Hi, an integrator is fitting out a test yard for a space agency, and wants small autonomous lunar rovers to drive there as a team before the flight ones leave. So we need a full-scale test rover: wheeled, with two fold-out wings standing for the flight solar panels, at least 0.15 m² together, without cells. About six a year. The yard is dry, dusty sand with rocks, in full Earth gravity and 5 to 35 °C air.

It should do 8 cm/s, turn on the spot between rocks, climb 20 degrees of loose sand, and straddle a stone 90 mm high and 230 mm wide. It has to see the ground at both ends. Budget 28 W for three hours on 14.4 V, recharged from a 24 V adapter without opening it. Folded, it goes in a case of 650 x 480 x 380 mm, and one person lifts it, so 11 kg at most. The wings open on command; folding them by hand is fine. The crew must reach the main switch with the wings folded, and swap a wheel drive without opening the body. The customer supplies a ground radar board (110 x 90 mm, screws on 100 x 80, 0.5 to 1.4 GHz) and a 6 W computer board (75 x 36 mm, screws on 60 x 28). Leave a seat on top for a sun sensor, four M3 on 19 x 33 mm.

I'd like to stay under $30,000 a rover without the customer's boards. We're a prototype machine shop: there's no money for moulds or dies, and one person assembles each rover with hand tools.

## Design

**What the yard asks of the wheels**

1. **Load cases.** At the 11 kg limit the rover weighs 108 N. A 20° slope takes 37 N, and loose sand perhaps 20 N more: 57 / 4 × 0.083 m = 1.2 N m a wheel. Turning on the spot drags the wheels sideways. At a friction of 0.8 that takes up to 0.8 × 108 × 160 / 168 / 4 = 21 N a wheel, or 1.7 N m. This sets the continuous torque.

2. **Four fixed wheels, steered by skidding.** Steered wheels would need four more actuators, and a rocker suspension more joints to seal against dust. Neither helps the price. Wheelbase is 320 mm and track 336 mm. The cost is that one wheel can lift on rough ground. If two wheels carry the estimated 9.25 kg, each slips at 45 × 0.8 × 0.083 = 3.0 N m, which sets the peak.

**Keeping the motor above the stone**

3. **Motor beside the axle, not on it.** A 50 mm gearmotor doesn't fit in the wheel's 22 mm dish, so it reaches inboard. On the axle line its 27 mm cover would hang 83 − 13.5 = 69.5 mm above the ground and hit the 90 mm stone. A spur pair of module 0.8, with 20 and 60 teeth, lifts it by 32 mm, to 101.5 mm.

4. **Torque available.** The bought gearhead (157:1) gives 0.8 N m continuously and 1.2 at peak. Times three, less 5%, that is 2.28 and 3.42 N m at the wheel, which I rate at 2.2 and 3.4, against 1.7 and 3.0. At 11 kg slipping takes 3.6, which needs a higher ratio. At 12 rpm a wheel delivers 2.8 W from a 6 W motor.

5. **Bearings.** At peak the pinion is pushed aside with 1.2 / 0.008 / cos 20° = 160 N, and the gearhead allows 65 N. A 686 bearing at the shaft's end takes about 98 N and leaves 62. So close a pass needs the gearhead's bearing positions and play worked out. The axle runs in a 6800 and a 6802, 15 mm apart between centres. A PTFE lip seal sits behind the hub's labyrinth.

6. **Printed wheels.** The PA12 wheel is 150 mm across, with 27 grousers of 8 mm. Milling it from aluminium would start from a 1.75 kg disc, and moulding needs a tool. Flanged steel sleeves take the clamp of its six screws, so the plastic isn't squeezed.

**One plate that carries everything**

7. **Deck as backbone.** A folded tub would align the wheels by its bends. Instead, a 560 × 340 mm deck is milled from 8 mm 6061 plate to a 2.5 mm skin with ribs, and pads for legs and trays. A leg with 45 N upward and 36 N outward at the ground puts about 10 N m into its pad, or some 230 N in each inner M4 screw.

8. **Walls and panels.** The side walls are 6 mm aluminium, so that M3 threads fit in their edges, and are pocketed to 1.5 mm. Nose, tail and belly are laser-cut sheet. The ends slope so that a stereo pair in each looks 30° down.

9. **Two stacks and an aisle.** Motor controller and radar hang in front, over an antenna that forms the floor. Computer, power board and battery hang behind. The antenna runs on under most of the battery, to be long enough for the radar's lowest frequency. Most sockets face the 54 mm aisle between the trays.

10. **Heat.** Carrying off 28 W at a 10 K rise takes 28 / (1.2 × 1005 × 10) = 2.3 l/s. Six filtered 40 mm fans blow in and two blow out; the rest leaves by the seams. The computer's 6 W goes to the deck through an aluminium block and a pad squeezed to 1.2 mm, with a 5 K drop. Milling that block in one with the deck would need 14 mm plate instead of 8.

**Wings that open against Earth's gravity**

11. **Springs, not motors.** Folding by hand is allowed, so each wing has two torsion springs, two rotary dampers and one pin puller as its latch. This saves two gearmotors.

12. **Weight decides the wing.** Each is 560 × 162 × 5 mm polycarbonate, pocketed to 2 mm from below. Its weight then pulls with 0.33 N m, against 0.47 from the springs. Without the pockets it would be 0.47 against 0.47, and the wing would stay shut. Folded, the wings leave 25 mm between their edges, where the rod antennas stand.

13. **Main switch.** A 50 × 24 mm slot in the left wing lets a finger reach the toggle.

**Making, at six a year**

- Milled 6061: deck, walls, trays, brackets, gear cases and plates, camera bars, heat block.
- Milled 7075: hinge leaves, where sections are small.
- Turned: stainless axles and 420 hinge pins (then milled), wheel sleeves, gear spacers, deck post, aluminium hubs, acetal hinge bushes. Gears are turned and hobbed from 42CrMo4.
- Laser-cut 5052: end panels, belly cover (also bent), hatch, battery lid, sun-sensor blank.
- Printed PA12: wheels, motor covers, camera hoods, cell nest.
- Routed polycarbonate: wings.
- Wound from 301 spring wire: hinge springs.
- Laser-cut film and foam: tapes, battery lid liner, cell pads.
- FR4: four electronics boards and two antennas.
- Bought: gearmotors, bearings, seals, fans, cells, cameras, radios, relays, dampers, pin pullers.

One tray design serves both power and motor boards, and all four drives use the same pieces.

**Cables**

- Motor leads pass through grommets in the walls and are tied inside.
- Each motor has its own plug outside the body.
- The charge jack is on the tail; the charger works with the main switch off.

**Assembly**

1. Fit fans, antenna bases, switch and heat block to the deck.
2. Load the trays and hang them: avionics, power, motor controller, radar.
3. Fit the walls; lay and tie the motor leads while the battery's place is empty.
4. Plug the power board's rear edge, then fit nose and tail.
5. Fit latches, hinges and wings, and set the droop with the stop screws.
6. Bolt on the four finished drives and plug them in.
7. Hang the battery from below; close belly, antenna floor and hatch, and screw on the rod antennas.

For service, a drive comes off with four screws from above, with the wings open, and one plug. The battery comes out from below, once the belly cover and the antenna floor are off.

**Check against the brief**

- Speed 8 cm/s: met; 12 rpm gives 9.4 cm/s at the rim and 10.4 at the grousers.
- Turn on the spot: met on firm ground with the present wheels, 2.2 against 1.7 N m. Loose sand adds about 0.4 and larger wheels more, so the gear ratio must rise. With the wings open it sweeps 0.90 m; the rocks' spacing must be asked.
- 20° sand: torque met, 1.2 against 2.2 N m; grip to be tested. There is no brake, so with the power off only gear friction can hold the rover; also to be tested. Without power the motor drivers leave the windings open, and a parked rover could roll into someone, so four relays on the motor board short them when the current fails. Shorted windings only slow a wheel that turns: at 37 / 4 × 0.083 / 471 = 1.6 mN m a motor, 10 mN m/A and 4 Ω, the rover creeps at about 1 cm/s, and under 2 on 200 mm wheels. If friction doesn't stop it, the drives need brakes before release.
- Stone 90 × 230 mm: met on firm ground. The lowest point over that width is 101.5 mm, at the motor covers. Right beside the wheels, the gear plates are only 52 mm up. In sand it's missed: the buried grousers take 8 of the 11.5 mm to spare and the narrow rims sink by more than the other 3.5, so the wheels must be larger; their sinkage has to be measured first, and the torque checked again.
- View at both ends: met, with two cameras each, aimed at the ground 0.3 m ahead.
- 28 W for 3 h at 14.4 V: met by the cells' rating; 14.4 × 6.8 Ah = 98 Wh gives 3.5 h when new. Cold and age may take 14% at most, to be checked with the cells' maker. The rover's mean draw is to be measured.
- Charging without opening: met; the jack takes 19 to 24 V.
- Case: met; 560 × 428 × 338 mm folded, over hinge heels and antennas. That leaves 42 mm of height for a larger wheel radius.
- Mass 11 kg: met by estimate, 9.25 kg before the wheels grow; to be weighed.
- Wing area 0.15 m²: met, 0.17 m² after the holes.
- Opening on command: to be tested with dusty hinges; the spare torque is 0.14 N m, and stiffer springs must follow if dust takes it.
- Switch with wings folded, drive swap, sensor seat (four M3 on 19 × 33 mm): met. The sensor's lead goes through a 4.5 mm hole in the middle of the seat, which the blank plate covers until then.
- Customer's boards: both fit their screws. Half a wave at 0.5 GHz is 3 × 10⁸ / (0.5 × 10⁹) / 2 = 0.300 m. The floor is only 183 mm across, which would serve from about 0.8 GHz, so the antenna runs lengthwise and is 305 mm long. The metal battery tray is 30 mm above it, a twentieth of a wave, so its copper, not drawn yet, must be laid out for that and its match at the low end tested.
- Dust: to be tested. The filters' 0.1 mm mesh stops sand but not finer dust, and the body's seams are open when the fans stop: it needs finer filters, and covers for the seams when parked.
- Air of 5 to 35 °C: to be tested; the fans must move 2.3 l/s through the finer filters, to be worked out from their curve.
- Price: not costed; quotes must show it under $30,000 before release. Printed wheels, the 8 mm deck plate, spring-driven wings and repeated drives and trays serve it.
- One person, hand tools, no moulds or dies: met by the steps above, but for the deck's 16 clinch nuts, which the shop must press in first.

The model that follows still has wheels of 166 mm over the grousers, a total gear ratio of 471:1, filters of 0.1 mm mesh and uncovered seams. I'd hold its release until these are changed.

design.py (build123d, millimetres) builds the pieces and their assembly, and ends with product, the parts list, where each made piece names the folder of its shop programs. Its other words: bodies: what moves as one, the first standing still; joins: how the copies of a body hold; joints: a tree, each at 0 in the pose drawn; stops: copies that meet at the end of a range; couples: gears, screws, belts and cables; rolls: how it runs on the floor; springs: their two ends; cables: drawn only; order: each copy with the way it comes from, and how far; show: about six seconds of the product at work; along: threaded on before the wire is fixed; yearly: how many are made in a year; spec: the ratings, loads, sizes and flows of such a product; drives: what moves each axis; tolerances: datums, sizes and fits that matter, by piece. Part 1 of 3:

FILE: design.py
"""The front is -x and the left side is -y. The deck is the backbone: legs, trays and side walls hang from it.
The wings stand in for the flight rover's solar panels, and carry no cells."""
from math import acos, cos, degrees, radians, sin, tan

from build123d import *


# ---------------------------------------------------------------- fastenings
PITCH = {2: 0.4, 2.5: 0.45, 3: 0.5, 4: 0.7}
CLEAR = {2: 2.2, 2.5: 2.7, 3: 3.4, 4: 4.5}
SINK = {3: 6.72, 4: 8.96}  # ISO 10642 heads
TAP_DEPTH = 7  # blind M3 threads
COAX_D, COAX_HOLE = 6.35, 6.5  # SMA bulkhead, 1/4-36
BULKHEAD_L, FERRULE = 7, (3, 2)  # its thread, and the crimp of its 1.37 mm pigtail
CLINCH, CLINCH_SHANK = (6.3, 1.5), (4.2, 0.9)  # self-clinching nut M3

# ---------------------------------------------------------------- wheels
WHEELBASE, TRACK = 320, 336
RIM_D, RIM_T, WHEEL_W, WEB_T = 150, 4, 30, 8
GROUSERS, GROUSER_H, GROUSER_T = 27, 8, 3
CENTRE_R, FORK_R, SPOKE_W, FORK_ANGLE = 54, 43, 6, 32
HUB_D, HUB_FLANGE_D, HUB_FLANGE_T = 27, 42, 4
WHEEL_SCREW_R, WHEEL_SCREW_SEAT, WHEEL_NOTCH = 17, 26, 6
WINDOW_EDGE = 0.6  # the spokes' softened edges, as a chamfer
LIMITER_D, LIMITER_BORE, LIMITER_FLANGE, LIMITER_PRESS = 4.2, 2.8, (5.6, 0.5), 0.06  # steel sleeves take the wheel screws' clamp, and drive the wheel
HUB_SCREW_R, HUB_SCREW_SEAT, HUB_WELL_D = 4, 27.8, 12.8
AXLE_Z = RIM_D / 2 + GROUSER_H
# End, side, and the wheel's turn as seen from outside, with a grouser on the ground: front left, rear left, front right, rear right
CORNERS = [(end, side, 30 + k * 360 / GROUSERS) for end, side, k in ((-1, -1, 4), (1, -1, -2), (-1, 1, 5), (1, 1, 6))]

# ---------------------------------------------------------------- wheel drive: z runs outward from the gear case's joint face, y is up
CASE_R, CASE_TOP, CASE_TOP_W, CASE_T, PLATE_T = 31, 56, 38, 16.5, 7.5
MODULE, PINION_TEETH, GEAR_TEETH, BACKLASH = 0.8, 20, 60, 0.04  # spur stage
MOTOR_Y = MODULE * (PINION_TEETH + GEAR_TEETH) / 2
GEAR_Z, GEAR_W, GEAR_HOLE_R, GEAR_HOLE_D = 1, 8, 14.5, 8
PINION_Z, PINION_W, PINION_HUB, PINION_COLLAR = 0.5, 8.5, (11, -2.6), (8, 9.8)  # hub and collar: diameter, and where each ends
GEAR_ROOM_R, PINION_ROOM_R, RING_ROOM, ROOM_DEPTH = 25.5, 10.5, (14.5, 23.5), 14
INNER_BEARING, OUTER_BEARING, SEAL = (10, 19, 5), (15, 24, 5), (15, 21, 3)  # 6800, 6802 and a lip seal
PINION_BEARING, RING_RELIEF = (6, 13, 5), (10, 0.3)  # a 686 carries the end of the gearhead's shaft; its inner ring stands clear of the seat's floor
OUTER_BEARING_Z, SEAL_FLOOR, WAVE_T = 10, 18.3, 0.6
NOSE_D, NOSE_TOP, NOSE_BORE, LABYRINTH_D, LABYRINTH_TOP = 26, 19.3, 16, 27, 20
COLLAR_D, AXLE_END, SPIGOT_D, SPACER_D, AXLE_TAP = 17.5, 24.5, 3.4, 12.8, 5.5
LEAD_IN_D = 14  # a cone of about 20 degrees opens the seal's lip and centres the bearing
AXLE_FLATS, AXLE_CORNER_R, HUB_PLAY = 10.6, 2, 0.12  # the hexagon that turns the hub
KEY_W, KEY_L, KEY_SINK, KEYWAY_TO = 3, 8, 1.8, 6.4  # DIN 6885 for a 10 mm shaft
PINION_KEY_W, PINION_KEY_SINK, PINION_KEYWAY_TO = 2, 1.2, 4  # DIN 6885 for a 6 mm shaft
MOTOR_D, MOTOR_L, MOTOR_FACE, MOTOR_PILOT, MOTOR_SCREW_R, SHAFT_D, SHAFT_END = 22, 50, -5, 14, 9.5, 6, 14.5
MOTOR_WELL_D, MOTOR_WELL = 24, 2.5  # room for the motor's screw heads
MOTOR_SOCKET, MOTOR_SOCKET_X = (5, 10, 3.5), 7  # eight poles, on the motor's end
SLEEVE_D, SLEEVE_L, SLEEVE_OUTLET = 27, 53, MOTOR_FACE - MOTOR_L - MOTOR_SOCKET[2] / 2
SLEEVE_FLANGE_D, SLEEVE_FLANGE_T, SLEEVE_FLATS = 31, 2, 28
CASE_BOLTS = [(s * x, y) for x, y in ((18.5, 28), (13.5, 48)) for s in (-1, 1)]
CASE_DOWELS, DOWEL_D, DOWEL_L, DOWEL_HOLE, DOWEL_SLOT = [(-22, 19), (22, 19)], 3, 12, 5, (4, 3.03)
RIM_SCREW_R, RIM_SCREW_TAP = 28.25, 5.5
SPLIT_Y = (TRACK - WHEEL_W) / 2

# ---------------------------------------------------------------- deck
DECK_L, DECK_W, DECK_R, DECK_Z, SKIN = 560, 340, 8, 210, 2.5
DECK_T, RIB_R, RIB_ENDS, END_RIB, CROSS_RIB = 8, 6.5, (-236, 232), 6, (4, 10)  # milled ribs
SKIN_Z, RIB_Z = DECK_Z - SKIN, DECK_Z - DECK_T
SEAMS, SEAM_DEPTH = (-224, -208, -160, -122, -88, 0, 48, 136, 185, 235), 0.2
FAN, FAN_T, FAN_PITCH, FAN_HOLE = 40, 10, 32, 36
FILTER_T = 0.5  # a mesh under each fan
DECK_FANS = [(-131, -50), (-118, 38), (-20, 52), (127, -4), (203, -63), (203, 63)]
FAN_LEAD_HOLES, LEAD_HOLE_D = [(-96, -50), (-86, 38), (-52, 52), (127, -34), (152, -58), (152, 58)], 4.5
RODS, ROD_D, ROD_H = [(96, 0), (217, 0)], 7, 128
WHIP, WHIP_H, WHIP_FLANGE, WHIP_PITCH = (-24, 0), 42, (17, 7, 1.6), 12.2  # SMA two-hole flange
RANGING, RANGING_W, RANGING_H, RANGING_LIFT = (-103, 0), 38, 29, 4
SENSOR_PLATE, SENSOR_PLATE_SIZE, SENSOR_SCREW = (178, 10), (26, 40, 2), (9.5, 16.5)  # blanks off the sun sensor's seat, with the hole for its lead in the middle
IMU, IMU_SIZE, IMU_SCREW, IMU_LEAD_HOLE = (-261, 40), (32, 28, 13), (11, 10), (-214, 40)
POST, POST_H, POST_FOOT, POST_D, POST_TIP, POST_STUD = (-240, -138), 19.5, (9, 2.5), 5, (2.5, 4), 8
SWITCH, SWITCH_BODY, SWITCH_NECK, TOGGLE_LEAN = (22, -138), (26, 16, 26), 8, 10
HATCH, HATCH_SIZE, HATCH_T, HATCH_LEDGE, TAPE_T = (51, -31), (66, 82), 1, 6, 0.2
DECK_SLOTS, DECK_SLOT = [(x, y) for x in (-255, 255) for y in (-105, 105)], (8, 5)
EARTH_SCREWS = [(199, -116), (224, -100)]  # a wrist strap clips to these on the bench
SPREADER, SPREADER_SCREW = (40, 24, 6), 15  # heat path from the computer

# ---------------------------------------------------------------- wheel bracket, in the drive's frame
LEG_TOP, LEG_TOP_W, LEG_WAIST, LEG_WAIST_W, FOOT_Y, FOOT_W = RIB_Z - AXLE_Z, 60, 58, 40, 13, 53
LEG_IN, LEG_OUT, KNEE_IN, KNEE_OUT, HEEL, FOOT_IN = -51, -26, 83, 89, (49, -33), -19.5
LEG_SLOT, LEG_SLOT_Y = (24, 13), 95
LEG_POCKET, LEG_POCKET_FLOOR = [(22.5, 105), (15.5, 62)], -30
LEG_SCREWS, LEG_TAP = [(x, z) for x in (-22, 22) for z in (-45, -32)], 9.5

# ---------------------------------------------------------------- body
BODY_W, WALL_T, PANEL_W, PANEL_T, SLOPE = 180, 6, 183, 2, 30
WALL_SKIN, WALL_RIM, WALL_RIBS = 1.5, 11, (-112, 131)
NOSE_X, STEP_X, TAIL_X, LOW_Z, BELLY_Z, KINK_Z = -234, 126, 205, 108.6, 137, 158
BELLY_T, BELLY_R, BELLY_ENDS = 1, 4, (107, 157)
NOSE_L, TAIL_L = (RIB_Z - LOW_Z) / cos(radians(SLOPE)), (RIB_Z - KINK_Z) / cos(radians(SLOPE))
CHIN_X, TAIL_TOP_X = NOSE_X + NOSE_L * sin(radians(SLOPE)), TAIL_X + TAIL_L * sin(radians(SLOPE))
WALL_Y = (BODY_W - WALL_T) / 2
WALL_SCREWS, NOSE_SCREWS, TAIL_SCREWS = (-200, -85, 7, 130, 196), (18, 55, 92), (16, 40)
FLOOR_SCREWS, BELLY_SCREWS = (-166, -75, 16, 107), (140, 188)
MOTOR_GROMMETS, SWITCH_GROMMET, GROMMET_D = [(-70, 163), (86, 156)], (14, 162), 9
LEAD_D, CLIP = 3.5, (12, 9, 0.6)  # a motor's lead, and the length, width and wall of its clip
NOSE_FAN_Y, NOSE_FAN_DOWN, NOSE_LEAD_HOLE, NOSE_LEAD_D = 24, 82, (0, -56), 6
CAMERA_DOWN, BASELINE, LENS_D, LENS_HOLE, CAMERA_BOARD, CAMERA_SCREW = 28, 48, 14, 16, 22, 8.5
HOOD, HOOD_MOUTH, HOOD_SCREW, BAR = (96, 30, 8), (42, 24), (44, 11.3), (96, 29, 6)
CHARGE_JACK, JACK_D, JACK_L = (-66, -28), 8, 13  # on the tail
BOARD_T, VOLTS = 1.6, 14.4
ANTENNA_L = 305  # half a wave at 0.5 GHz is 300
ANTENNA_X = STEP_X - 0.3 - ANTENNA_L / 2

# ---------------------------------------------------------------- trays and boards; a tray's mouth is at its -x end, and the board tray has one at each end
FRONT_X, STACK_X = -108, 104
TRAY_L, TRAY_W, TRAY_WALL, TRAY_FLOOR, TRAY_R = 158, 148, 2.5, 2, 6.5
EAR_Y, EAR_TIP, MAIN_EARS, MID_EARS = 78.5, 83, (-65, 0, 65), (-33, 33)
BOSS_D, BOSS_TOP, SILL, MOUTH_W, RADAR_MOUTH_W = 7, 5, 6, 137, 104
AVIONICS_H, TRAY_H, LID_T, BATTERY_H = 16, 20, 1, 26.5
BATTERY_SCREW_WELL = (6, 3.5)  # the heads lie within the ears, clear of the belly cover
AVIONICS_Z, POWER_Z = RIB_Z - AVIONICS_H, RIB_Z - AVIONICS_H - TRAY_H
MOTOR_TRAY_Z, RADAR_Z, BATTERY_Z = RIB_Z - TRAY_H, RIB_Z - 2 * TRAY_H, POWER_Z - LID_T - BATTERY_H
BIG_BOARD_W, BIG_HOLES = 134, [(x, y) for x in (-63, 63) for y in (-56, 0, 56)]
SHELF = 8  # the power board stands out of its tray at both ends, so that fingers get above and below its plugs
MOTOR_BOARD, POWER_BOARD = (TRAY_L, BIG_BOARD_W), (TRAY_L + 2 * SHELF, BIG_BOARD_W)
# Centre in the tray, size, and half the spacing of the screws; the computer's and the radar's sockets stand in their tray's face
BRAIN = (-16, -37), (108, 54), (49, 21)
TELECOM = (38, 37), (62, 54), (25, 21)
COMPUTER = (-45, 42), (75, 36), (30, 14)
RADAR = (-25, 0), (110, 90), (50, 40)
PEDESTAL = (STACK_X + COMPUTER[0][0], COMPUTER[0][1])
MESH_AT, MESH_SIZE, UWB_AT, UWB_SIZE = (0, 12), (34, 22, 3), (13, -9), (23, 13, 3)
RADIO_BOARD_T, UFL, UFL_INSET = 0.8, (2, 1.25), 3  # each radio has one U.FL socket, at the end of its board
WLAN_PORTS = [(-22, -15.5), (22, -15.5)]  # the computer's two U.FL sockets
CHIP_H, GAP_PAD = 2.2, 1.5
CELL_PAD_T, LINER_T = 5, 0.25  # soft foam in a gap of 4.25: a cell may swell by 1.75 before its pad is at half its thickness
CELL, CELL_AT, NEST_H, NEST_FLOOR = (68, 60, 19), (40, 38.5), 12, 1  # four prismatic cells
BARRIER_T, BARRIER_Y, BARRIER_H = 2, (8, 70), 23.5  # a wall between the facing terminals
GUARD, GUARD_SOCKETS, GUARD_SOCKETS_X = (60, 12, 4), (14, 12, 7), 14  # the protection module, with a keyed socket for each cell
CELL_TERMINAL = (16, 15)  # off the middle, and up
NTC, NTC_AT = (4, 3.7, 2.4), (-31, 20)  # the charger's thermistor lies on a cell, beside its pad
BATTERY_WINDOW, BATTERY_MOUTH_W, CELL_Z = (52, 12), 16, TRAY_FLOOR + NEST_FLOOR
# Where each socket stands along the -x edge of its board
POWER_PLUGS = {"switch": -59.5, "battery": -44.5, "motors": -29.25, "thermistor": -15, "control": 0.75, "radar": 16.75, "nose fans": 29.75, "front fans": 46.5, "computer": 62}
MOTOR_PLUGS = {"front right": -52, "rear right": -31, "link": 10, "supply": -10, "rear left": 31, "front left": 52}
BRAIN_PLUGS = {"control": -9.5, "computer": 3.8, "motors": 13.3}
RADAR_PLUGS, RADAR_SOCKET = {"data": -28, "supply": 0, "coax": 28}, (8, 8, 6)
# Along the power board's +x edge, behind the tail panel
POWER_REAR_PLUGS = {"charge": -38, "rear fans": 0, "telecom": 40}
# The controller's upright sockets stand in a row under the hatch
BRAIN_TOP_PLUGS, BRAIN_TOP_Y = {"left latch": -39, "right latch": -27.5, "thermistor": -17.5}, 22.5
# The telecom board's sockets face the aisle between it and the controller
TELECOM_PLUGS = {"supply": -17, "data": -4}
RADAR_FEED = (-8, 0)  # the coax socket on the radar antenna
RELAY, RELAYS = (15, 7.4, 8.2), [(-40, y) for y in (-52, -31, 31, 52)]  # on the motor board, behind the motors' sockets

# ---------------------------------------------------------------- wings and hinges: x along the pin, y outward
HINGE_X, HINGE_Y, BARREL_R, DROOP, FOLD = 110, 183, 6.5, 6.5, 180
HINGE_Z = DECK_Z + BARREL_R
LEAF_W, LEAF_GAP, LEAF_T, LEAF_L, LEAF_SCREWS, REST = 10, 25, 5, 48, (-41, -27), (-16, -11)
LIP, LIP_RELIEF = (DECK_W / 2 - HINGE_Y, 4, 3), 2.5  # where the deck leaf's lip meets the deck's edge, its thickness and its depth
THRUST_D, THRUST_T, END_PLAY = 10, 1, 0.5
# Along the pin, from its head: deck leaf, spring, wing leaf, the rear bush's flange, deck leaf, damper
HINGE_W = 3 * LEAF_W + LEAF_GAP + THRUST_T + END_PLAY
LEAF_X, SPRING_X = (HINGE_W - LEAF_W) / 2, LEAF_W + (LEAF_GAP - HINGE_W) / 2
ARM_X = SPRING_X + (LEAF_GAP + LEAF_W) / 2
WING_L, WING_W, WING_T, WING_R, WING_DROP, WING_ROOT = 560, 162, 5, 4, 9, 10.5
WING_SCREWS, ARM_L, ARM_T = (26, 50), 57, 6
WING_HOLE, WING_HOLE_D, WING_NOTCH_D, WING_SCREW_HOLE = (165, 122), 40, 20, 4
TOGGLE_SLOT = (50, 24)  # in the left wing: with it folded, a finger reaches either side of the main switch's toggle
WING_POCKETS, WING_POCKET_Y, WING_SKIN = [(-273, -192), (-83, 107), (192, 273)], (70, 165), 2  # in the underside
PIN_D, PIN_HEAD, BUSH_D, ARBOR_D = 5, (10, 3.5), 6.5, 7.5
CROSS_PIN, PIN_TAIL, PIN_FLAT = (2, 12), 7.5, (1.5, 7)  # the pin turns with the wing leaf, and its flat turns the damper's rotor
PIN_L, CROSS_PIN_Z = END_PLAY + HINGE_W + PIN_TAIL, END_PLAY + HINGE_W / 2 + ARM_X
DAMPER, DAMPER_EAR, DAMPER_SCREW, ROTOR_D = (15, 24), (7, 2), (-13, 0), 9  # behind each hinge
WIRE_D, COIL_R, COIL_PITCH, COIL_TURNS, SPRING_LEG, TANG, TANG_R, TANG_HOLE, PRELOAD = 1.3, 4.75, 1.4, 14.75, 11.5, 4, 2, 1.6, 45
HEEL_Y, HEEL_TOP, STOP_Y, STOP_L = -31, -10.5, -27, 8  # the wing leaf reaches under the deck, and its set screw sets the droop
FINGER_L, FINGER_Z = 20, (2.1, 5.7)  # on the wing leaf; with the wing folded it lies under the latch's pin
FINGER_NOSE, FINGER_RAMP = 0.7, 3.5  # as the wing is folded, the ramp pushes the sprung pin back
LATCH, LATCH_FRONT, LATCH_THREADS, LATCH_TAP, LATCH_PIN_D, LATCH_STROKE = (10, 24, 10), -21, (-35, -42), 4, 3, 3
LATCH_SOCKET, LATCH_LEAD_Y = (9, 3, 4.5), 128

UP = (Align.CENTER, Align.CENTER, Align.MIN)
DOWN = (Align.CENTER, Align.CENTER, Align.MAX)


# ================================================================ patterns and shared features
def polar(r, angles, about=(0, 0)):
    return [(about[0] + r * cos(radians(a)), about[1] + r * sin(radians(a))) for a in angles]


def four(dx, dy, about=(0, 0)):
    return [(about[0] + i * dx, about[1] + j * dy) for i in (-1, 1) for j in (-1, 1)]


def ears(xs, centre=0):
    return [(centre + x, s * EAR_Y) for x in xs for s in (-1, 1)]


def drooped(y, z):
    """A point of the open wing's section, in the hinge's frame."""
    a = radians(DROOP)
    return y * cos(a) + z * sin(a), z * cos(a) - y * sin(a)


def rounded(corners):
    """A closed outline through corners (x, y, radius)."""
    points, arcs = [Vector(x, y) for x, y, _ in corners], []
    for before, at, after, (_, _, r) in zip(points[-1:] + points, points, points[1:] + points[:1], corners):
        u, v = (before - at).normalized(), (after - at).normalized()
        half = radians(u.get_angle(v)) / 2
        arcs.append((at + u * (r / tan(half)), at + (u + v).normalized() * (r / sin(half) - r), at + v * (r / tan(half))) if r else (at,))
    edges = []
    for arc, following in zip(arcs, arcs[1:] + arcs[:1]):
        if len(arc) > 1:
            edges.append(Edge.make_three_point_arc(*arc))
        if (following[0] - arc[-1]).length > 1e-6:
            edges.append(Edge.make_line(arc[-1], following[0]))
    face = Face(Wire(edges))
    return Sketch([face if face.normal_at().Z > 0 else -face])


def lying(points, z, way=1):
    """Places on the level z, for holes that go in from above (1) or from below (-1)."""
    return [Location((x, y, z), (0 if way > 0 else 180, 0, 0)) for x, y in points]


def facing(point, normal, x_dir=None):
    return Plane(point, x_dir=x_dir, z_dir=normal).location


def bore(places, d, depth):
    with Locations(*places):
        Cylinder(d / 2, depth, align=DOWN, mode=Mode.SUBTRACT)


def tap_drill(d, depth):
    """Diameter and depth of the core hole under a blind thread."""
    return round(d - PITCH[d], 2), depth + 2 * PITCH[d]


def tapped(places, d, depth):
    bore(places, d, depth)
    bore(places, *tap_drill(d, depth))


def turned(profile):
    """The half section (radius, z) of a turned piece, for revolve."""
    return Plane.XZ * rounded([(r, z, 0) for r, z in profile])


def involute(teeth):
    """A spur gear's outline, with a tooth on +x."""
    pitch_r = MODULE * teeth / 2
    base_r, tip_r, root_r = pitch_r * cos(radians(20)), pitch_r + MODULE, pitch_r - 1.25 * MODULE
    roll = lambda r: degrees(tan(a := acos(min(base_r / r, 1))) - a)
    half = lambda r: 90 / teeth - degrees(BACKLASH / 2 / pitch_r) + roll(pitch_r) - roll(r)
    point = lambda r, a: polar(r, [a])[0]
    foot_r = max(base_r, root_r)
    with BuildLine() as tooth:
        for s in (-1, 1):
            ThreePointArc(*[point(r, s * half(r)) for r in (foot_r, pitch_r, tip_r)])
            if foot_r > root_r:
                Line(point(root_r, s * half(root_r)), point(foot_r, s * half(foot_r)))
        Line(point(tip_r, -half(tip_r)), point(tip_r, half(tip_r)))
        Line(point(root_r, half(root_r)), point(root_r, 360 / teeth - half(root_r)))
    return Face(Wire([edge.rotate(Axis.Z, 360 * k / teeth) for k in range(teeth) for edge in tooth.edges()]))


SIX = range(0, 360, 60)
WHEEL_SCREWS, HUB_SCREWS, GEAR_HOLES = polar(WHEEL_SCREW_R, SIX), polar(HUB_SCREW_R, SIX), polar(GEAR_HOLE_R, range(30, 360, 60))
RIM_SCREWS = polar(RIM_SCREW_R, (210, 270, 330))
MOTOR_AT = (0, MOTOR_Y)
MOTOR_THREADS, MOTOR_HOLES = polar(MOTOR_SCREW_R, SIX[::2]), polar(MOTOR_SCREW_R, SIX, MOTOR_AT)  # the socket may face either way
HUB_Z = WHEEL_W - WEB_T - HUB_FLANGE_T
DECK_M4 = [(end * WHEELBASE / 2 + x, side * (SPLIT_Y + z)) for end, side, _ in CORNERS for x, z in LEG_SCREWS]
DECK_WALL_SCREWS = [(x, s * WALL_Y) for s in (-1, 1) for x in WALL_SCREWS]
SPREADER_SCREWS = [(PEDESTAL[0] + s * SPREADER_SCREW, PEDESTAL[1]) for s in (-1, 1)]
DECK_M3 = SPREADER_SCREWS + ears(MAIN_EARS, STACK_X) + ears(MAIN_EARS, FRONT_X) + DECK_WALL_SCREWS
FAN_SCREWS = [p for at in DECK_FANS for p in four(FAN_PITCH / 2, FAN_PITCH / 2, at)]
HINGES = [(end * HINGE_X, side) for side in (-1, 1) for end in (-1, 1)]
LEAF_BOLTS = [(x + s * LEAF_X, side * (HINGE_Y + y)) for x, side in HINGES for s in (-1, 1) for y in LEAF_SCREWS]
LATCH_X = -HINGE_X + ARM_X
LATCH_SCREWS = [(LATCH_X, side * (HINGE_Y + y)) for side in (-1, 1) for y in LATCH_THREADS]
LATCH_LEAD_HOLES = [(LATCH_X, side * LATCH_LEAD_Y) for side in (-1, 1)]
IMU_SCREWS = [(IMU[0] + s * IMU_SCREW[0], IMU[1] + s * IMU_SCREW[1]) for s in (-1, 1)]
COAX_HOLES = [*RODS, RANGING]
WHIP_SCREWS = [(WHIP[0] + s * WHIP_PITCH / 2, WHIP[1]) for s in (-1, 1)]
SENSOR_SCREWS = four(*SENSOR_SCREW, SENSOR_PLATE)
AVIONICS_BOSSES = [p for at, _, half in (BRAIN, TELECOM, COMPUTER) for p in four(*half, at)]
RADAR_BOSSES = four(*RADAR[2], RADAR[0])
LENSES = [(s * BASELINE / 2, 0) for s in (-1, 1)]
CAMERA_SCREWS = [(x + s * CAMERA_SCREW, s * CAMERA_SCREW) for x, _ in LENSES for s in (-1, 1)]
NOSE_FANS = [(s * NOSE_FAN_Y, -NOSE_FAN_DOWN) for s in (-1, 1)]
NOSE_FAN_SCREWS = [p for at in NOSE_FANS for p in four(FAN_PITCH / 2, FAN_PITCH / 2, at)]
ANTENNA_HOLES = [(x - ANTENNA_X, s * WALL_Y) for x in FLOOR_SCREWS for s in (-1, 1)]
BELLY_HOLES = [(x, s * WALL_Y) for x in BELLY_SCREWS for s in (-1, 1)]
WING_HOLES = [(end * HINGE_X + ARM_X, y) for end in (-1, 1) for y in WING_SCREWS]


# ================================================================ wheel and drive
def make_wheel():
    with BuildPart() as wheel:
        with BuildSketch():
            Circle(RIM_D / 2)
            with PolarLocations(AXLE_Z - GROUSER_H / 2 - 1, GROUSERS):
                RectangleRounded(GROUSER_H + 2, GROUSER_T, 1)
        extrude(amount=WHEEL_W)
        bore(lying([(0, 0)], WHEEL_W - WEB_T), RIM_D - 2 * RIM_T, WHEEL_W)
        # Twelve windows leave a three-cornered centre, with four spokes from each corner
        with BuildSketch(Plane.XY.offset(WHEEL_W)) as windows:
            Circle(RIM_D / 2 - RIM_T)
            with BuildSketch(mode=Mode.SUBTRACT):
                RegularPolygon(CENTRE_R, 3)
                Circle(FORK_R + SPOKE_W / 2, mode=Mode.INTERSECT)
                with PolarLocations(FORK_R, 3):
                    for angle in (-90, -FORK_ANGLE, FORK_ANGLE, 90):
                        Rectangle(RIM_D / 2, SPOKE_W, rotation=angle, align=(Align.MIN, Align.CENTER))
            fillet(windows.vertices(), 1.5)
        extrude(amount=-WEB_T, mode=Mode.SUBTRACT)
        chamfer([edge for window in wheel.faces().sort_by(Axis.Z)[-1].inner_wires() for edge in window.edges()], WINDOW_EDGE)
        bore(lying([(0, 0)], WHEEL_W), HUB_D + 0.3, WEB_T)
        bore(lying(WHEEL_SCREWS, WHEEL_W), LIMITER_D, WEB_T)
        with BuildSketch(Plane.XY.offset(WHEEL_SCREW_SEAT - LIMITER_FLANGE[1])):
            with PolarLocations(WHEEL_SCREW_R - WHEEL_NOTCH / 2, 6):
                SlotCenterToCenter(WHEEL_NOTCH, WHEEL_NOTCH)
        extrude(amount=WEB_T, mode=Mode.SUBTRACT)
    return wheel.part


LIMITER_L, LIMITER_R = WHEEL_SCREW_SEAT - WHEEL_W + WEB_T, (LIMITER_D + LIMITER_PRESS) / 2
LIMITER_PROFILE = [(LIMITER_R - 0.15, 0), (LIMITER_R, 0.4), (LIMITER_R, LIMITER_L - LIMITER_FLANGE[1]), (LIMITER_FLANGE[0] / 2, LIMITER_L - LIMITER_FLANGE[1]), (LIMITER_FLANGE[0] / 2, LIMITER_L)]


def make_wheel_sleeve():
    with BuildPart() as sleeve:
        revolve(turned([(0, 0), *LIMITER_PROFILE, (0, LIMITER_L)]))
        Hole(LIMITER_BORE / 2)
    return sleeve.part


HUB_OUTSIDE = [(HUB_FLANGE_D / 2, HUB_Z), (HUB_FLANGE_D / 2, HUB_Z + HUB_FLANGE_T), (HUB_D / 2, HUB_Z + HUB_FLANGE_T), (HUB_D / 2, WHEEL_W - 0.5), (HUB_D / 2 - 0.5, WHEEL_W)]
HUB_BORE = [(LABYRINTH_D / 2, LABYRINTH_TOP), (LABYRINTH_D / 2, HUB_Z)]
HEXAGON_Z, HEXAGON_BLANK = LABYRINTH_TOP - 0.4, 12


def hexagon(play=0):
    return rounded([(*p, AXLE_CORNER_R) for p in polar((AXLE_FLATS + play) / 2 / cos(radians(30)), SIX)])


def make_hub():
    with BuildPart() as hub:
        revolve(turned([*HUB_OUTSIDE, (0, WHEEL_W), (0, LABYRINTH_TOP), *HUB_BORE]))
        extrude(hexagon(HUB_PLAY), AXLE_END, mode=Mode.SUBTRACT)
        bore(lying([(0, 0)], WHEEL_W), HUB_WELL_D, WHEEL_W - HUB_SCREW_SEAT)
        bore(lying([(0, 0)], WHEEL_W), SPIGOT_D + 0.2, WEB_T)
        bore(lying(HUB_SCREWS, WHEEL_W), CLEAR[2], WEB_T)
        bore(lying(WHEEL_SCREWS, WHEEL_W - WEB_T), 2.5, HUB_FLANGE_T)
    return hub.part


AXLE_PROFILE = [(INNER_BEARING[0] / 2 - 0.4, -INNER_BEARING[2]), (INNER_BEARING[0] / 2, 0.4 - INNER_BEARING[2]), (INNER_BEARING[0] / 2, GEAR_Z + GEAR_W), (COLLAR_D / 2, GEAR_Z + GEAR_W),
                (COLLAR_D / 2, OUTER_BEARING_Z), (OUTER_BEARING[0] / 2, OUTER_BEARING_Z), (OUTER_BEARING[0] / 2, SEAL_FLOOR), (LEAD_IN_D / 2, HEXAGON_Z),
                (HEXAGON_BLANK / 2, HEXAGON_Z), (HEXAGON_BLANK / 2, AXLE_END - 0.7), (AXLE_FLATS / 2, AXLE_END), (SPIGOT_D / 2, AXLE_END), (SPIGOT_D / 2, WHEEL_W - 0.3), (SPIGOT_D / 2 - 0.3, WHEEL_W)]
KEY_SEAT = Plane((INNER_BEARING[0] / 2 - KEY_SINK, 0, GEAR_Z + GEAR_W / 2 + 0.2), x_dir=(0, 0, 1), z_dir=(1, 0, 0))
PINION_KEY_SEAT = Plane((SHAFT_D / 2 - PINION_KEY_SINK, 0, PINION_Z + KEY_L / 2), x_dir=(0, 0, 1), z_dir=(1, 0, 0))


def key_outline(width=KEY_W):
    with BuildSketch() as outline:
        SlotOverall(KEY_L, width)
    return outline.sketch


def make_axle():
    with BuildPart() as axle:
        revolve(turned([(0, -INNER_BEARING[2]), *AXLE_PROFILE, (0, WHEEL_W)]))
        with BuildSketch(Plane.XY.offset(HEXAGON_Z)):
            Circle(COLLAR_D / 2)
            add(hexagon(), mode=Mode.SUBTRACT)
        extrude(amount=WHEEL_W, mode=Mode.SUBTRACT)
        extrude(KEY_SEAT * key_outline(), COLLAR_D / 2, mode=Mode.SUBTRACT)
        tapped(lying(HUB_SCREWS, AXLE_END), 2, AXLE_TAP)
    return axle.part


def make_key(width):
    with BuildPart() as key:
        extrude(key_outline(width), width)
    return key.part


def make_gear():
    with BuildPart() as gear:
        extrude(involute(GEAR_TEETH), GEAR_W, dir=(0, 0, 1))
        bore(lying([(0, 0)], GEAR_W), INNER_BEARING[0], GEAR_W)
        Box(KEYWAY_TO, KEY_W, GEAR_W, align=(Align.MIN, Align.CENTER, Align.MIN), mode=Mode.SUBTRACT)
        bore(lying(GEAR_HOLES, GEAR_W), GEAR_HOLE_D, GEAR_W)
    return gear.part


def make_pinion():
    """Keyed, and shut in between the shaft's collar and the 686."""
    (hub_d, foot), (collar_d, top) = PINION_HUB, PINION_COLLAR
    with BuildPart() as pinion:
        revolve(turned([(0, foot), (hub_d / 2, foot), (hub_d / 2, PINION_Z), (collar_d / 2, PINION_Z), (collar_d / 2, top), (0, top)]))
        extrude(Pos(0, 0, PINION_Z) * involute(PINION_TEETH), PINION_W, dir=(0, 0, 1))
        Hole(SHAFT_D / 2)
        with Locations((0, 0, foot)):
            Box(PINION_KEYWAY_TO, PINION_KEY_W, top - foot, align=(Align.MIN, Align.CENTER, Align.MIN), mode=Mode.SUBTRACT)
    return pinion.part


def make_ring(inside, outside, width):
    with BuildPart() as ring:
        Cylinder(outside / 2, width, align=UP)
        Hole(inside / 2)
    return ring.part


def make_bearing_ring(inside, outside, width):
    with BuildPart() as ring:
        add(make_ring(inside, outside, width))
        chamfer(ring.edges().filter_by(GeomType.CIRCLE), 0.2)
    return ring.part


# The lip is smaller than the axle when free, and is drawn at the axle's size
def make_seal():
    lip, outside, width = SEAL[0] / 2, SEAL[1] / 2 + 0.045, SEAL[2]
    with BuildPart() as seal:
        revolve(turned([(lip + 0.6, 0), (outside, 0), (outside, width - 0.3), (outside - 0.3, width), (outside - 1, width), (outside - 1, 1.2), (lip + 1.2, 1.2), (lip + 0.6, width - 0.4), (lip, width - 0.6)]))
    return seal.part


def make_gear_spacer():
    return make_ring(INNER_BEARING[0] + 0.1, SPACER_D, GEAR_Z)


def case_outline():
    with BuildSketch() as outline:
        Circle(CASE_R)
        with Locations(*[(s * (CASE_TOP_W / 2 - 4), CASE_TOP - 4) for s in (-1, 1)]):
            Circle(4)
        side = degrees(acos((CASE_R - 4) / Vector(CASE_TOP_W / 2 - 4, CASE_TOP - 4).length))
        lean = Vector(1, 0).get_angle(Vector(CASE_TOP_W / 2 - 4, CASE_TOP - 4)) - side
        (x0, y0), (x1, y1) = polar(CASE_R, [lean])[0], polar(4, [lean], (CASE_TOP_W / 2 - 4, CASE_TOP - 4))[0]
        Polygon((x0, y0), (x1, y1), (CASE_TOP_W / 2 - 4, CASE_TOP), (4 - CASE_TOP_W / 2, CASE_TOP), (-x1, y1), (-x0, y0), align=None)
    return outline.sketch


def gear_room():
    with BuildSketch() as room:
        Circle(GEAR_ROOM_R)
        with Locations(MOTOR_AT):
            Circle(PINION_ROOM_R)
        fillet([v for v in room.vertices() if MOTOR_Y / 2 < v.Y < MOTOR_Y - 1], 2)
    return room.sketch


def ring_room():
    """Lightens the case between its two bearing seats."""
    with BuildSketch() as room:
        Circle(RING_ROOM[1])
        Circle(RING_ROOM[0], mode=Mode.SUBTRACT)
    return room.sketch


def seat_mouth(part, d, at, z):
    return part.edges().filter_by(GeomType.CIRCLE).filter_by(lambda e: abs(e.radius - d / 2) + (e.arc_center - Vector(*at, z)).length < 0.01)


def dowel_slot():
    with BuildSketch() as slot:
        with Locations(CASE_DOWELS[1]):
            SlotOverall(*DOWEL_SLOT)
    return slot.sketch


CASE_SEATS = [(OUTER_BEARING[1], (0, 0), OUTER_BEARING_Z), (PINION_BEARING[1], MOTOR_AT, OUTER_BEARING_Z), (SEAL[1], (0, 0), OUTER_BEARING_Z + OUTER_BEARING[2])]


def make_gear_case():
    with BuildPart() as case:
        extrude(case_outline(), CASE_T)
        Cylinder(NOSE_D / 2, NOSE_TOP, align=UP)
        extrude(gear_room(), OUTER_BEARING_Z, mode=Mode.SUBTRACT)
        extrude(ring_room(), ROOM_DEPTH, mode=Mode.SUBTRACT)
        for d, depth in ((OUTER_BEARING[1], OUTER_BEARING_Z + OUTER_BEARING[2]), (SEAL[1], SEAL_FLOOR), (NOSE_BORE, NOSE_TOP)):
            bore(lying([(0, 0)], 0, -1), d, depth)
        bore(lying([MOTOR_AT], 0, -1), PINION_BEARING[1], OUTER_BEARING_Z + PINION_BEARING[2])
        bore(lying([MOTOR_AT], 0, -1), RING_RELIEF[0], OUTER_BEARING_Z + PINION_BEARING[2] + RING_RELIEF[1])
        for seat in CASE_SEATS:
            chamfer(seat_mouth(case, *seat), 0.3)
        bore(lying(CASE_BOLTS, CASE_T), CLEAR[3], CASE_T)
        bore(lying(CASE_DOWELS[:1], 0, -1), DOWEL_D, DOWEL_HOLE)
        bore(lying(CASE_DOWELS[:1], 0, -1), DOWEL_D - 0.2, DOWEL_HOLE + 0.8)
        extrude(dowel_slot(), DOWEL_HOLE, mode=Mode.SUBTRACT)
        tapped(lying(RIM_SCREWS, 0, -1), 2.5, RIM_SCREW_TAP)
    return case.part


def make_gear_plate():
    with BuildPart() as plate:
        extrude(case_outline(), -PLATE_T)
        bore(lying([(0, 0)], 0), INNER_BEARING[1], INNER_BEARING[2] + WAVE_T)
        chamfer(seat_mouth(plate, INNER_BEARING[1], (0, 0), 0), 0.3)
        bore(lying([MOTOR_AT], 0), MOTOR_WELL_D, MOTOR_WELL)
        bore(lying([MOTOR_AT], 0), MOTOR_PILOT, PLATE_T)
        bore(lying([MOTOR_AT], MOTOR_FACE), MOTOR_D + 0.6, PLATE_T)
        bore(lying(MOTOR_HOLES, 0), CLEAR[2], PLATE_T)
        bore(lying(CASE_BOLTS, 0), CLEAR[3], PLATE_T)
        bore(lying(RIM_SCREWS, 0), CLEAR[2.5], PLATE_T)
        bore(lying(CASE_DOWELS, 0), DOWEL_D, PLATE_T)
    return plate.part


def make_gearmotor():
    with BuildPart() as motor:
        Cylinder(MOTOR_D / 2, MOTOR_L, align=DOWN)
        Cylinder(MOTOR_PILOT / 2 - 0.01, 1.5, align=UP)
        bore(lying([(0, 0)], 1.5), SHAFT_D + 0.06, 7.5)
        bore(lying(MOTOR_THREADS, 0), 2, 4.5)
        with Locations((MOTOR_SOCKET_X, 0, -MOTOR_L)):
            Box(*MOTOR_SOCKET, align=DOWN)
    return motor.part


def make_motor_shaft():
    r, collar_r, collar = SHAFT_D / 2 - 0.005, SHAFT_D / 2 + 1, PINION_HUB[1]
    with BuildPart() as shaft:
        revolve(turned([(0, MOTOR_FACE - 6), (r, MOTOR_FACE - 6), (r, collar - 0.8), (collar_r, collar - 0.8), (collar_r, collar), (r, collar), (r, SHAFT_END - 0.5), (r - 0.5, SHAFT_END), (0, SHAFT_END)]))
        extrude(PINION_KEY_SEAT * key_outline(PINION_KEY_W), SHAFT_D, mode=Mode.SUBTRACT)
    return shaft.part


def sleeve_flange(play=0, at=(0, 0)):
    """Its flats keep the cover's window in line with the motor's socket."""
    with BuildSketch() as flange:
        with Locations(at):
            Circle(SLEEVE_FLANGE_D / 2 + play)
            Rectangle(2 * SLEEVE_FLANGE_D, SLEEVE_FLATS + 2 * play, mode=Mode.INTERSECT)
        fillet([v for v in flange.vertices() if abs(v.Y - at[1]) > 1], 4.2 + play)
    return flange.sketch


def make_motor_cover():
    with BuildPart() as cover:
        Cylinder(SLEEVE_D / 2, SLEEVE_L, align=DOWN)
        chamfer(cover.edges().sort_by(Axis.Z)[0], 0.8)
        extrude(sleeve_flange(), -SLEEVE_FLANGE_T)
        bore(lying([(0, 0)], 0), MOTOR_D + 0.8, SLEEVE_L - 1.5)
        with BuildSketch(Plane.YZ):
            with Locations((0, SLEEVE_OUTLET + PLATE_T)):
                RectangleRounded(MOTOR_SOCKET[1] + 2, MOTOR_SOCKET[2] + 1, 1)
        extrude(amount=SLEEVE_D, mode=Mode.SUBTRACT)
    return cover.part


def leg_outline():
    half = [(FOOT_W / 2, FOOT_Y, 8), (LEG_WAIST_W / 2, LEG_WAIST, 20), (LEG_TOP_W / 2, LEG_TOP, 0)]
    return rounded(half + [(-x, y, r) for x, y, r in half[::-1]])


def leg_pocket():
    return rounded([(x, y, 5.5) for x, y in LEG_POCKET] + [(-x, y, 5.5) for x, y in LEG_POCKET[::-1]])


def leg_slot():
    with BuildSketch() as slot:
        with Locations((0, LEG_SLOT_Y)):
            RectangleRounded(*LEG_SLOT, 5)
    return slot.sketch


def make_wheel_bracket():
    side_view = [(FOOT_Y, -PLATE_T), (CASE_TOP, -PLATE_T), (KNEE_OUT, LEG_OUT), (LEG_TOP, LEG_OUT), (LEG_TOP, LEG_IN), (KNEE_IN, LEG_IN), HEEL, (HEEL[0], FOOT_IN), (FOOT_Y, FOOT_IN)]
    with BuildPart() as bracket:
        extrude(Plane.YZ * rounded([(*p, 0) for p in side_view]), LEG_TOP_W, both=True)
        extrude(leg_outline(), 2 * LEG_IN, mode=Mode.INTERSECT)
        extrude(Plane.XY.offset(LEG_POCKET_FLOOR) * leg_pocket(), LEG_IN, mode=Mode.SUBTRACT)
        extrude(leg_slot(), LEG_IN, mode=Mode.SUBTRACT)
        bore(lying([MOTOR_AT], -PLATE_T), SLEEVE_D + 0.6, -PLATE_T - FOOT_IN)
        extrude(sleeve_flange(0.3, MOTOR_AT), -PLATE_T - SLEEVE_FLANGE_T - 0.3, mode=Mode.SUBTRACT)
        tapped(lying(CASE_BOLTS, -PLATE_T), 3, TAP_DEPTH)
        tapped([facing((x, LEG_TOP, z), (0, 1, 0)) for x, z in LEG_SCREWS], 4, LEG_TAP)
    return bracket.part


# ================================================================ deck
def plate_outline(length, width, radius, at=(0, 0)):
    with BuildSketch() as outline:
        with Locations(at):
            RectangleRounded(length, width, radius)
    return outline.sketch


def deck_frame():
    """The outside of the ribs, with a pad for each wheel bracket."""
    edge, pad = BODY_W / 2, SPLIT_Y + LEG_OUT + 2
    half = [(RIB_ENDS[0], edge, 2)]
    for x in (-WHEELBASE / 2, WHEELBASE / 2):
        a, b = x - LEG_TOP_W / 2 - 2, x + LEG_TOP_W / 2 + 2
        half += [(a, edge, RIB_R), (a, pad, 4), (b, pad, 4), (b, edge, RIB_R)]
    half.append((RIB_ENDS[1], edge, 2))
    return rounded(half + [(x, -y, r) for x, y, r in half[::-1]])


def deck_bays():
    """The two pockets between the ribs, with a pad for each tray ear and a pedestal over the computer."""
    edge, tip = BODY_W / 2 - WALL_T, TRAY_W / 2 - 1
    with BuildSketch() as bays:
        for start, end, centre in ((RIB_ENDS[0] + END_RIB, CROSS_RIB[0], FRONT_X), (CROSS_RIB[1], RIB_ENDS[1] - END_RIB, STACK_X)):
            half = [(start, edge, RIB_R)]
            for x in MAIN_EARS:
                half += [(centre + x - 5, edge, RIB_R), (centre + x - 5, tip, 4), (centre + x + 5, tip, 4), (centre + x + 5, edge, RIB_R)]
            half.append((end, edge, RIB_R))
            add(rounded(half + [(x, -y, r) for x, y, r in half[::-1]]))
        add(plate_outline(*SPREADER[:2], 3, PEDESTAL), mode=Mode.SUBTRACT)
    return bays.sketch


def hatch_outline(more=0):
    return plate_outline(HATCH_SIZE[0] + 2 * more, HATCH_SIZE[1] + 2 * more, 5.5, HATCH)


def deck_slots():
    with BuildSketch() as slots:
        with Locations(*DECK_SLOTS):
            SlotOverall(*DECK_SLOT)
    return slots.sketch

DECK_HOLES = {CLEAR[2.5]: [*IMU_SCREWS, *LATCH_SCREWS], CLEAR[3]: [*EARTH_SCREWS, POST], CLINCH_SHANK[0]: LEAF_BOLTS, LEAD_HOLE_D: [*FAN_LEAD_HOLES, *LATCH_LEAD_HOLES, IMU_LEAD_HOLE, WHIP, SENSOR_PLATE],
              COAX_HOLE: COAX_HOLES, SWITCH_NECK + 0.2: [SWITCH], FAN_HOLE: DECK_FANS}
DECK_THREADS = {2.5: WHIP_SCREWS, 3: [*FAN_SCREWS, *SENSOR_SCREWS]}  # the fans' screws stay as studs when a fan is lifted off


def make_deck():
    with BuildPart() as deck:
        extrude(plate_outline(DECK_L, DECK_W, DECK_R), -SKIN)
        extrude(deck_frame(), -DECK_T)
        extrude(Plane.XY.offset(-SKIN) * deck_bays(), -DECK_T, mode=Mode.SUBTRACT)
        extrude(hatch_outline(0.2), -HATCH_T, mode=Mode.SUBTRACT)
        extrude(hatch_outline(-HATCH_LEDGE), -SKIN, mode=Mode.SUBTRACT)
        extrude(deck_slots(), -SKIN, mode=Mode.SUBTRACT)
        for d, points in DECK_HOLES.items():
            bore(lying(points, 0), d, SKIN)
        for d, points in DECK_THREADS.items():
            bore(lying(points, 0), d, SKIN)
        for d, points in ((3, DECK_M3), (4, DECK_M4)):
            with Locations(*points):
                CounterSinkHole(CLEAR[d] / 2, SINK[d] / 2, DECK_T, 90)
        with BuildSketch(Plane.XZ):
            with Locations(*[(x, 0) for x in SEAMS]):
                RegularPolygon(SEAM_DEPTH, 4)
        extrude(amount=DECK_W / 2, both=True, mode=Mode.SUBTRACT)
    return deck.part


def make_sensor_plate():
    with BuildPart() as plate:
        extrude(plate_outline(*SENSOR_PLATE_SIZE[:2], 2), SENSOR_PLATE_SIZE[2])
        bore(lying(four(*SENSOR_SCREW), SENSOR_PLATE_SIZE[2]), CLEAR[3], SENSOR_PLATE_SIZE[2])
    return plate.part


def make_hatch():
    with BuildPart() as hatch:
        extrude(plate_outline(*HATCH_SIZE, 5.5), HATCH_T)
    return hatch.part


def make_hatch_tape():
    with BuildPart() as tape:
        extrude(plate_outline(HATCH_SIZE[0] + 10, HATCH_SIZE[1] + 30, 1, (0, -6)), TAPE_T)
        extrude(plate_outline(HATCH_SIZE[0] - 4, HATCH_SIZE[1] - 4, 1), TAPE_T, mode=Mode.SUBTRACT)
    return tape.part


TAPE_PATCH, PATCH_SIZE, PATCH_STRIP = (-160, -24), (30, 124), (19, 86)


def make_tape_patch():
    (wide, long), (narrow, neck) = PATCH_SIZE, PATCH_STRIP
    with BuildPart() as tape:
        extrude(rounded([(0, 0, 1), (narrow, 0, 1), (narrow, neck, 1), (wide, neck, 1), (wide, long, 1), (0, long, 1)]), TAPE_T)
    return tape.part


POST_PROFILE = [(1.1, -POST_STUD), (1.5, 0.4 - POST_STUD), (1.5, 0), (POST_FOOT[0] / 2, 0), (POST_FOOT[0] / 2, POST_FOOT[1]), (POST_D / 2, POST_FOOT[1]),
                (POST_D / 2, POST_H - POST_TIP[1] - 1), (POST_TIP[0] / 2, POST_H - POST_TIP[1]), (POST_TIP[0] / 2, POST_H)]


def make_post():
    with BuildPart() as post:
        revolve(turned([(0, -POST_STUD), *POST_PROFILE, (0, POST_H)]))
    return post.part


def make_heat_spreader():
    with BuildPart() as spreader:
        extrude(plate_outline(*SPREADER[:2], 3), SPREADER[2])
        bore(lying([(s * SPREADER_SCREW, 0) for s in (-1, 1)], SPREADER[2]), 3, SPREADER[2])
    return spreader.part


def make_thermal_pad():
    with BuildPart() as pad:
        extrude(plate_outline(22, 22, 1), GAP_PAD)
    return pad.part


# ================================================================ body
def down_slope(top_x, way, distance):
    """A point (x, z) on the nose's (1) or the tail's (-1) sloping edge."""
    return top_x + way * distance * sin(radians(SLOPE)), RIB_Z - distance * cos(radians(SLOPE))


def wall_outline():
    return rounded([(NOSE_X, RIB_Z, 1), (CHIN_X, LOW_Z, 0), (STEP_X, LOW_Z, 0), (STEP_X, BELLY_Z, BELLY_R + 0.5), (TAIL_X, BELLY_Z, BELLY_R + 0.5), (TAIL_X, KINK_Z, 8), (TAIL_TOP_X, RIB_Z, 1)])


def wall_pockets():
    top, low, high, inset = RIB_Z - WALL_RIM, LOW_Z + WALL_RIM, BELLY_Z + WALL_RIM, WALL_RIM / cos(radians(SLOPE))
    nose = lambda z: NOSE_X + (RIB_Z - z) * tan(radians(SLOPE)) + inset
    tail = lambda z: TAIL_TOP_X - (RIB_Z - z) * tan(radians(SLOPE)) - inset
    a, b = WALL_RIBS
    with BuildSketch() as pockets:
        for corners in ([(nose(top), top), (nose(low), low), (a - 2, low), (a - 2, top)],
                        [(a + 2, top), (a + 2, low), (STEP_X - WALL_RIM, low), (STEP_X - WALL_RIM, high), (b - 2, high), (b - 2, top)],
                        [(b + 2, top), (b + 2, high), (tail(high), high), (tail(top), top)]):
            add(rounded([(*p, 6.5) for p in corners]))
    return pockets.sketch


# Threads in the side wall's edge: the point, and the way out of the metal
WALL_THREADS = [*[((x, RIB_Z), (0, 1)) for x in WALL_SCREWS], *[((x, LOW_Z), (0, -1)) for x in FLOOR_SCREWS], *[((x, BELLY_Z), (0, -1)) for x in BELLY_SCREWS],
                *[(down_slope(NOSE_X, 1, s), polar(1, [180 + SLOPE])[0]) for s in NOSE_SCREWS], *[(down_slope(TAIL_TOP_X, -1, s), polar(1, [-SLOPE])[0]) for s in TAIL_SCREWS]]


def side_wall(grommets, way):
    """Seen from the left; z runs from the inner face, outward along way."""
    with BuildPart() as wall:
        extrude(wall_outline(), way * WALL_T)
        extrude(wall_pockets(), way * (WALL_T - WALL_SKIN), mode=Mode.SUBTRACT)
        bore(lying(grommets, way * WALL_T, way), GROMMET_D, WALL_T)
        tapped([facing((*at, way * WALL_T / 2), (*out, 0)) for at, out in WALL_THREADS], 3, TAP_DEPTH)
    return wall.part


def make_left_wall():
    return side_wall([*MOTOR_GROMMETS, SWITCH_GROMMET], 1)


def make_right_wall():
    return side_wall(MOTOR_GROMMETS, -1)


def panel_holes(downs):
    return [(s * WALL_Y, -down) for down in downs for s in (-1, 1)]


def end_panel(length, screws):
    """Hangs from its top edge at y = 0; z is outward."""
    with BuildSketch() as panel:
        add(plate_outline(PANEL_W, length, 1.5, (0, -length / 2)))
        with Locations(*panel_holes(screws)):
            Circle(CLEAR[3] / 2, mode=Mode.SUBTRACT)
        with Locations((0, -CAMERA_DOWN)):
            with Locations(*LENSES):
                Circle(LENS_HOLE / 2, mode=Mode.SUBTRACT)
            with Locations(*four(*HOOD_SCREW)):
                Circle(1.45, mode=Mode.SUBTRACT)
    return panel.sketch


def make_nose_panel():
    with BuildPart() as panel:
        extrude(end_panel(NOSE_L, NOSE_SCREWS), PANEL_T)
        bore(lying(NOSE_FANS, PANEL_T), FAN_HOLE, PANEL_T)
        bore(lying(NOSE_FAN_SCREWS, PANEL_T), CLEAR[3], PANEL_T)
        bore(lying([NOSE_LEAD_HOLE], PANEL_T), NOSE_LEAD_D, PANEL_T)
    return panel.part


def make_tail_panel():
    with BuildPart() as panel:
        extrude(end_panel(TAIL_L, TAIL_SCREWS), PANEL_T)
        bore(lying([CHARGE_JACK], PANEL_T), JACK_D + 0.4, PANEL_T)
    return panel.part


def make_belly_cover():
    """z = 0 is the floor's underside."""
    t, r = BELLY_T, BELLY_R
    low, high = (z - BELLY_Z + t for z in BELLY_ENDS)
    section = [(STEP_X, low, 0), (STEP_X + t, low, 0), (STEP_X + t, 0, r), (TAIL_X + t, 0, r + t), (TAIL_X + t, high, 0), (TAIL_X, high, 0), (TAIL_X, t, r), (STEP_X, t, r + t)]
    with BuildPart() as cover:
        extrude(Plane.XZ * rounded(section), PANEL_W / 2, both=True)
        bore(lying(BELLY_HOLES, t), CLEAR[3], t)
    return cover.part


def make_camera_bar():
    with BuildPart() as bar:
        extrude(plate_outline(*BAR[:2], 3), -BAR[2])
        bore(lying(LENSES, 0), LENS_D + 0.2, BAR[2])
        bore(lying(four(*HOOD_SCREW), 0), 2.5, BAR[2])
        bore(lying(CAMERA_SCREWS, 0), 2, BAR[2])
    return bar.part


def make_camera_hood():
    with BuildPart() as hood:
        extrude(plate_outline(*HOOD[:2], 4), HOOD[2])
        for at in LENSES:
            with BuildSketch(Plane((*at, 0))):
                Ellipse(LENS_HOLE / 2 + 4, LENS_HOLE / 2)
            with BuildSketch(Plane((*at, HOOD[2]))):
                Ellipse(HOOD_MOUTH[0] / 2, HOOD_MOUTH[1] / 2)
            loft(mode=Mode.SUBTRACT)
        bore(lying(four(*HOOD_SCREW), HOOD[2]), 2.9, HOOD[2])
    return hood.part


def make_camera():
    with BuildPart() as camera:
        Box(CAMERA_BOARD, CAMERA_BOARD, BOARD_T, align=DOWN)
        with Locations((0, 0, -BOARD_T)):
            Box(10, 5, 2.5, align=DOWN)
        Cylinder(LENS_D / 2, 13, align=UP)  # M12 x 0.5 lens
        bore(lying([(0, 0)], 13), LENS_D - 4, 0.8)
        bore(lying([(s * CAMERA_SCREW, s * CAMERA_SCREW) for s in (-1, 1)], 0), CLEAR[2], BOARD_T)
    return camera.part


# ================================================================ trays, battery and boards
def tray_outline(ear_xs=MAIN_EARS + MID_EARS):
    half = [(-TRAY_L / 2, TRAY_W / 2, 3)]
    for x in sorted(ear_xs):
        half += [(x - 8, TRAY_W / 2, 4.5), (x - 3.5, EAR_TIP, 3), (x + 3.5, EAR_TIP, 3), (x + 8, TRAY_W / 2, 4.5)]
    half.append((TRAY_L / 2, TRAY_W / 2, 3))
    return rounded(half + [(x, -y, r) for x, y, r in half[::-1]])


def tray_mouth(width, end=-1):
    """The gap in an end wall that boards or leads pass through."""
    return plate_outline(28, width, 6.5, (end * (TRAY_L / 2 - 1), 0))


def tray_room(mouths=(), bosses=()):
    with BuildSketch() as room:
        RectangleRounded(TRAY_L - 2 * TRAY_WALL, TRAY_W - 2 * TRAY_WALL, TRAY_R)
        for mouth in mouths:
            add(tray_mouth(*mouth))
        if bosses:
            with Locations(*bosses):
                Circle(BOSS_D / 2, mode=Mode.SUBTRACT)
    return room.sketch


AVIONICS_MOUTHS, BOARD_MOUTHS, RADAR_MOUTHS = [(MOUTH_W, -1)], [(MOUTH_W, -1), (MOUTH_W, 1)], [(RADAR_MOUTH_W, -1)]


def tray_shell(height, outline, bosses=(), mouths=()):
    with BuildPart() as shell:
        extrude(outline, height)
        extrude(Plane.XY.offset(BOSS_TOP) * tray_room(mouths), height, mode=Mode.SUBTRACT)
        extrude(Plane.XY.offset(TRAY_FLOOR) * tray_room(mouths, bosses), height, mode=Mode.SUBTRACT)
        if bosses:
            bore(lying(bosses, BOSS_TOP), 2.5, BOSS_TOP)
    return shell.part


def make_avionics_tray():
    with BuildPart() as tray:
        add(tray_shell(AVIONICS_H, tray_outline(), AVIONICS_BOSSES, AVIONICS_MOUTHS))
        tapped(lying(ears(MAIN_EARS), AVIONICS_H), 3, TAP_DEPTH)
        tapped(lying(ears(MID_EARS), 0, -1), 3, TAP_DEPTH)
    return tray.part


def make_board_tray():
    with BuildPart() as tray:
        add(tray_shell(TRAY_H, tray_outline(), BIG_HOLES, BOARD_MOUTHS))
        tapped(lying(ears(MAIN_EARS), TRAY_H) + lying(ears(MAIN_EARS), 0, -1), 3, TAP_DEPTH)
        bore(lying(ears(MID_EARS), TRAY_H), CLEAR[3], TRAY_H)
    return tray.part


def make_radar_box():
    with BuildPart() as box:
        add(tray_shell(TRAY_H, tray_outline(MAIN_EARS), RADAR_BOSSES, RADAR_MOUTHS))
        bore(lying(ears(MAIN_EARS), TRAY_H), CLEAR[3], TRAY_H)
    return box.part


def battery_windows():
    """In the rear wall, seen from behind: across, and up."""
    with BuildSketch() as windows:
        with Locations(*[(s * CELL_AT[1] - s * 3, BATTERY_H / 2 + 1) for s in (-1, 1)]):
            RectangleRounded(*BATTERY_WINDOW, 3.5)
    return windows.sketch


def make_battery_tray():
    with BuildPart() as tray:
        add(tray_shell(BATTERY_H, tray_outline(MAIN_EARS)))
        extrude(Plane.XY.offset(SILL) * tray_mouth(BATTERY_MOUTH_W), BATTERY_H, mode=Mode.SUBTRACT)
        extrude(Plane.YZ.offset(TRAY_L / 2) * battery_windows(), -TRAY_WALL, mode=Mode.SUBTRACT)
        bore(lying(ears(MAIN_EARS), BATTERY_H), CLEAR[3], BATTERY_H)
        bore(lying(ears(MAIN_EARS), 0, -1), *BATTERY_SCREW_WELL)
    return tray.part


def make_battery_lid():
    with BuildPart() as lid:
        extrude(tray_outline(MAIN_EARS), LID_T)
        bore(lying(ears(MAIN_EARS), LID_T), CLEAR[3], LID_T)
    return lid.part


def battery_floor():
    return plate_outline(TRAY_L - 2 * TRAY_WALL - 0.6, TRAY_W - 2 * TRAY_WALL - 0.6, TRAY_R)


def make_lid_liner():
    """Insulates the lid from the cans and terminals under it."""
    with BuildPart() as liner:
        extrude(battery_floor(), LINER_T)
    return liner.part
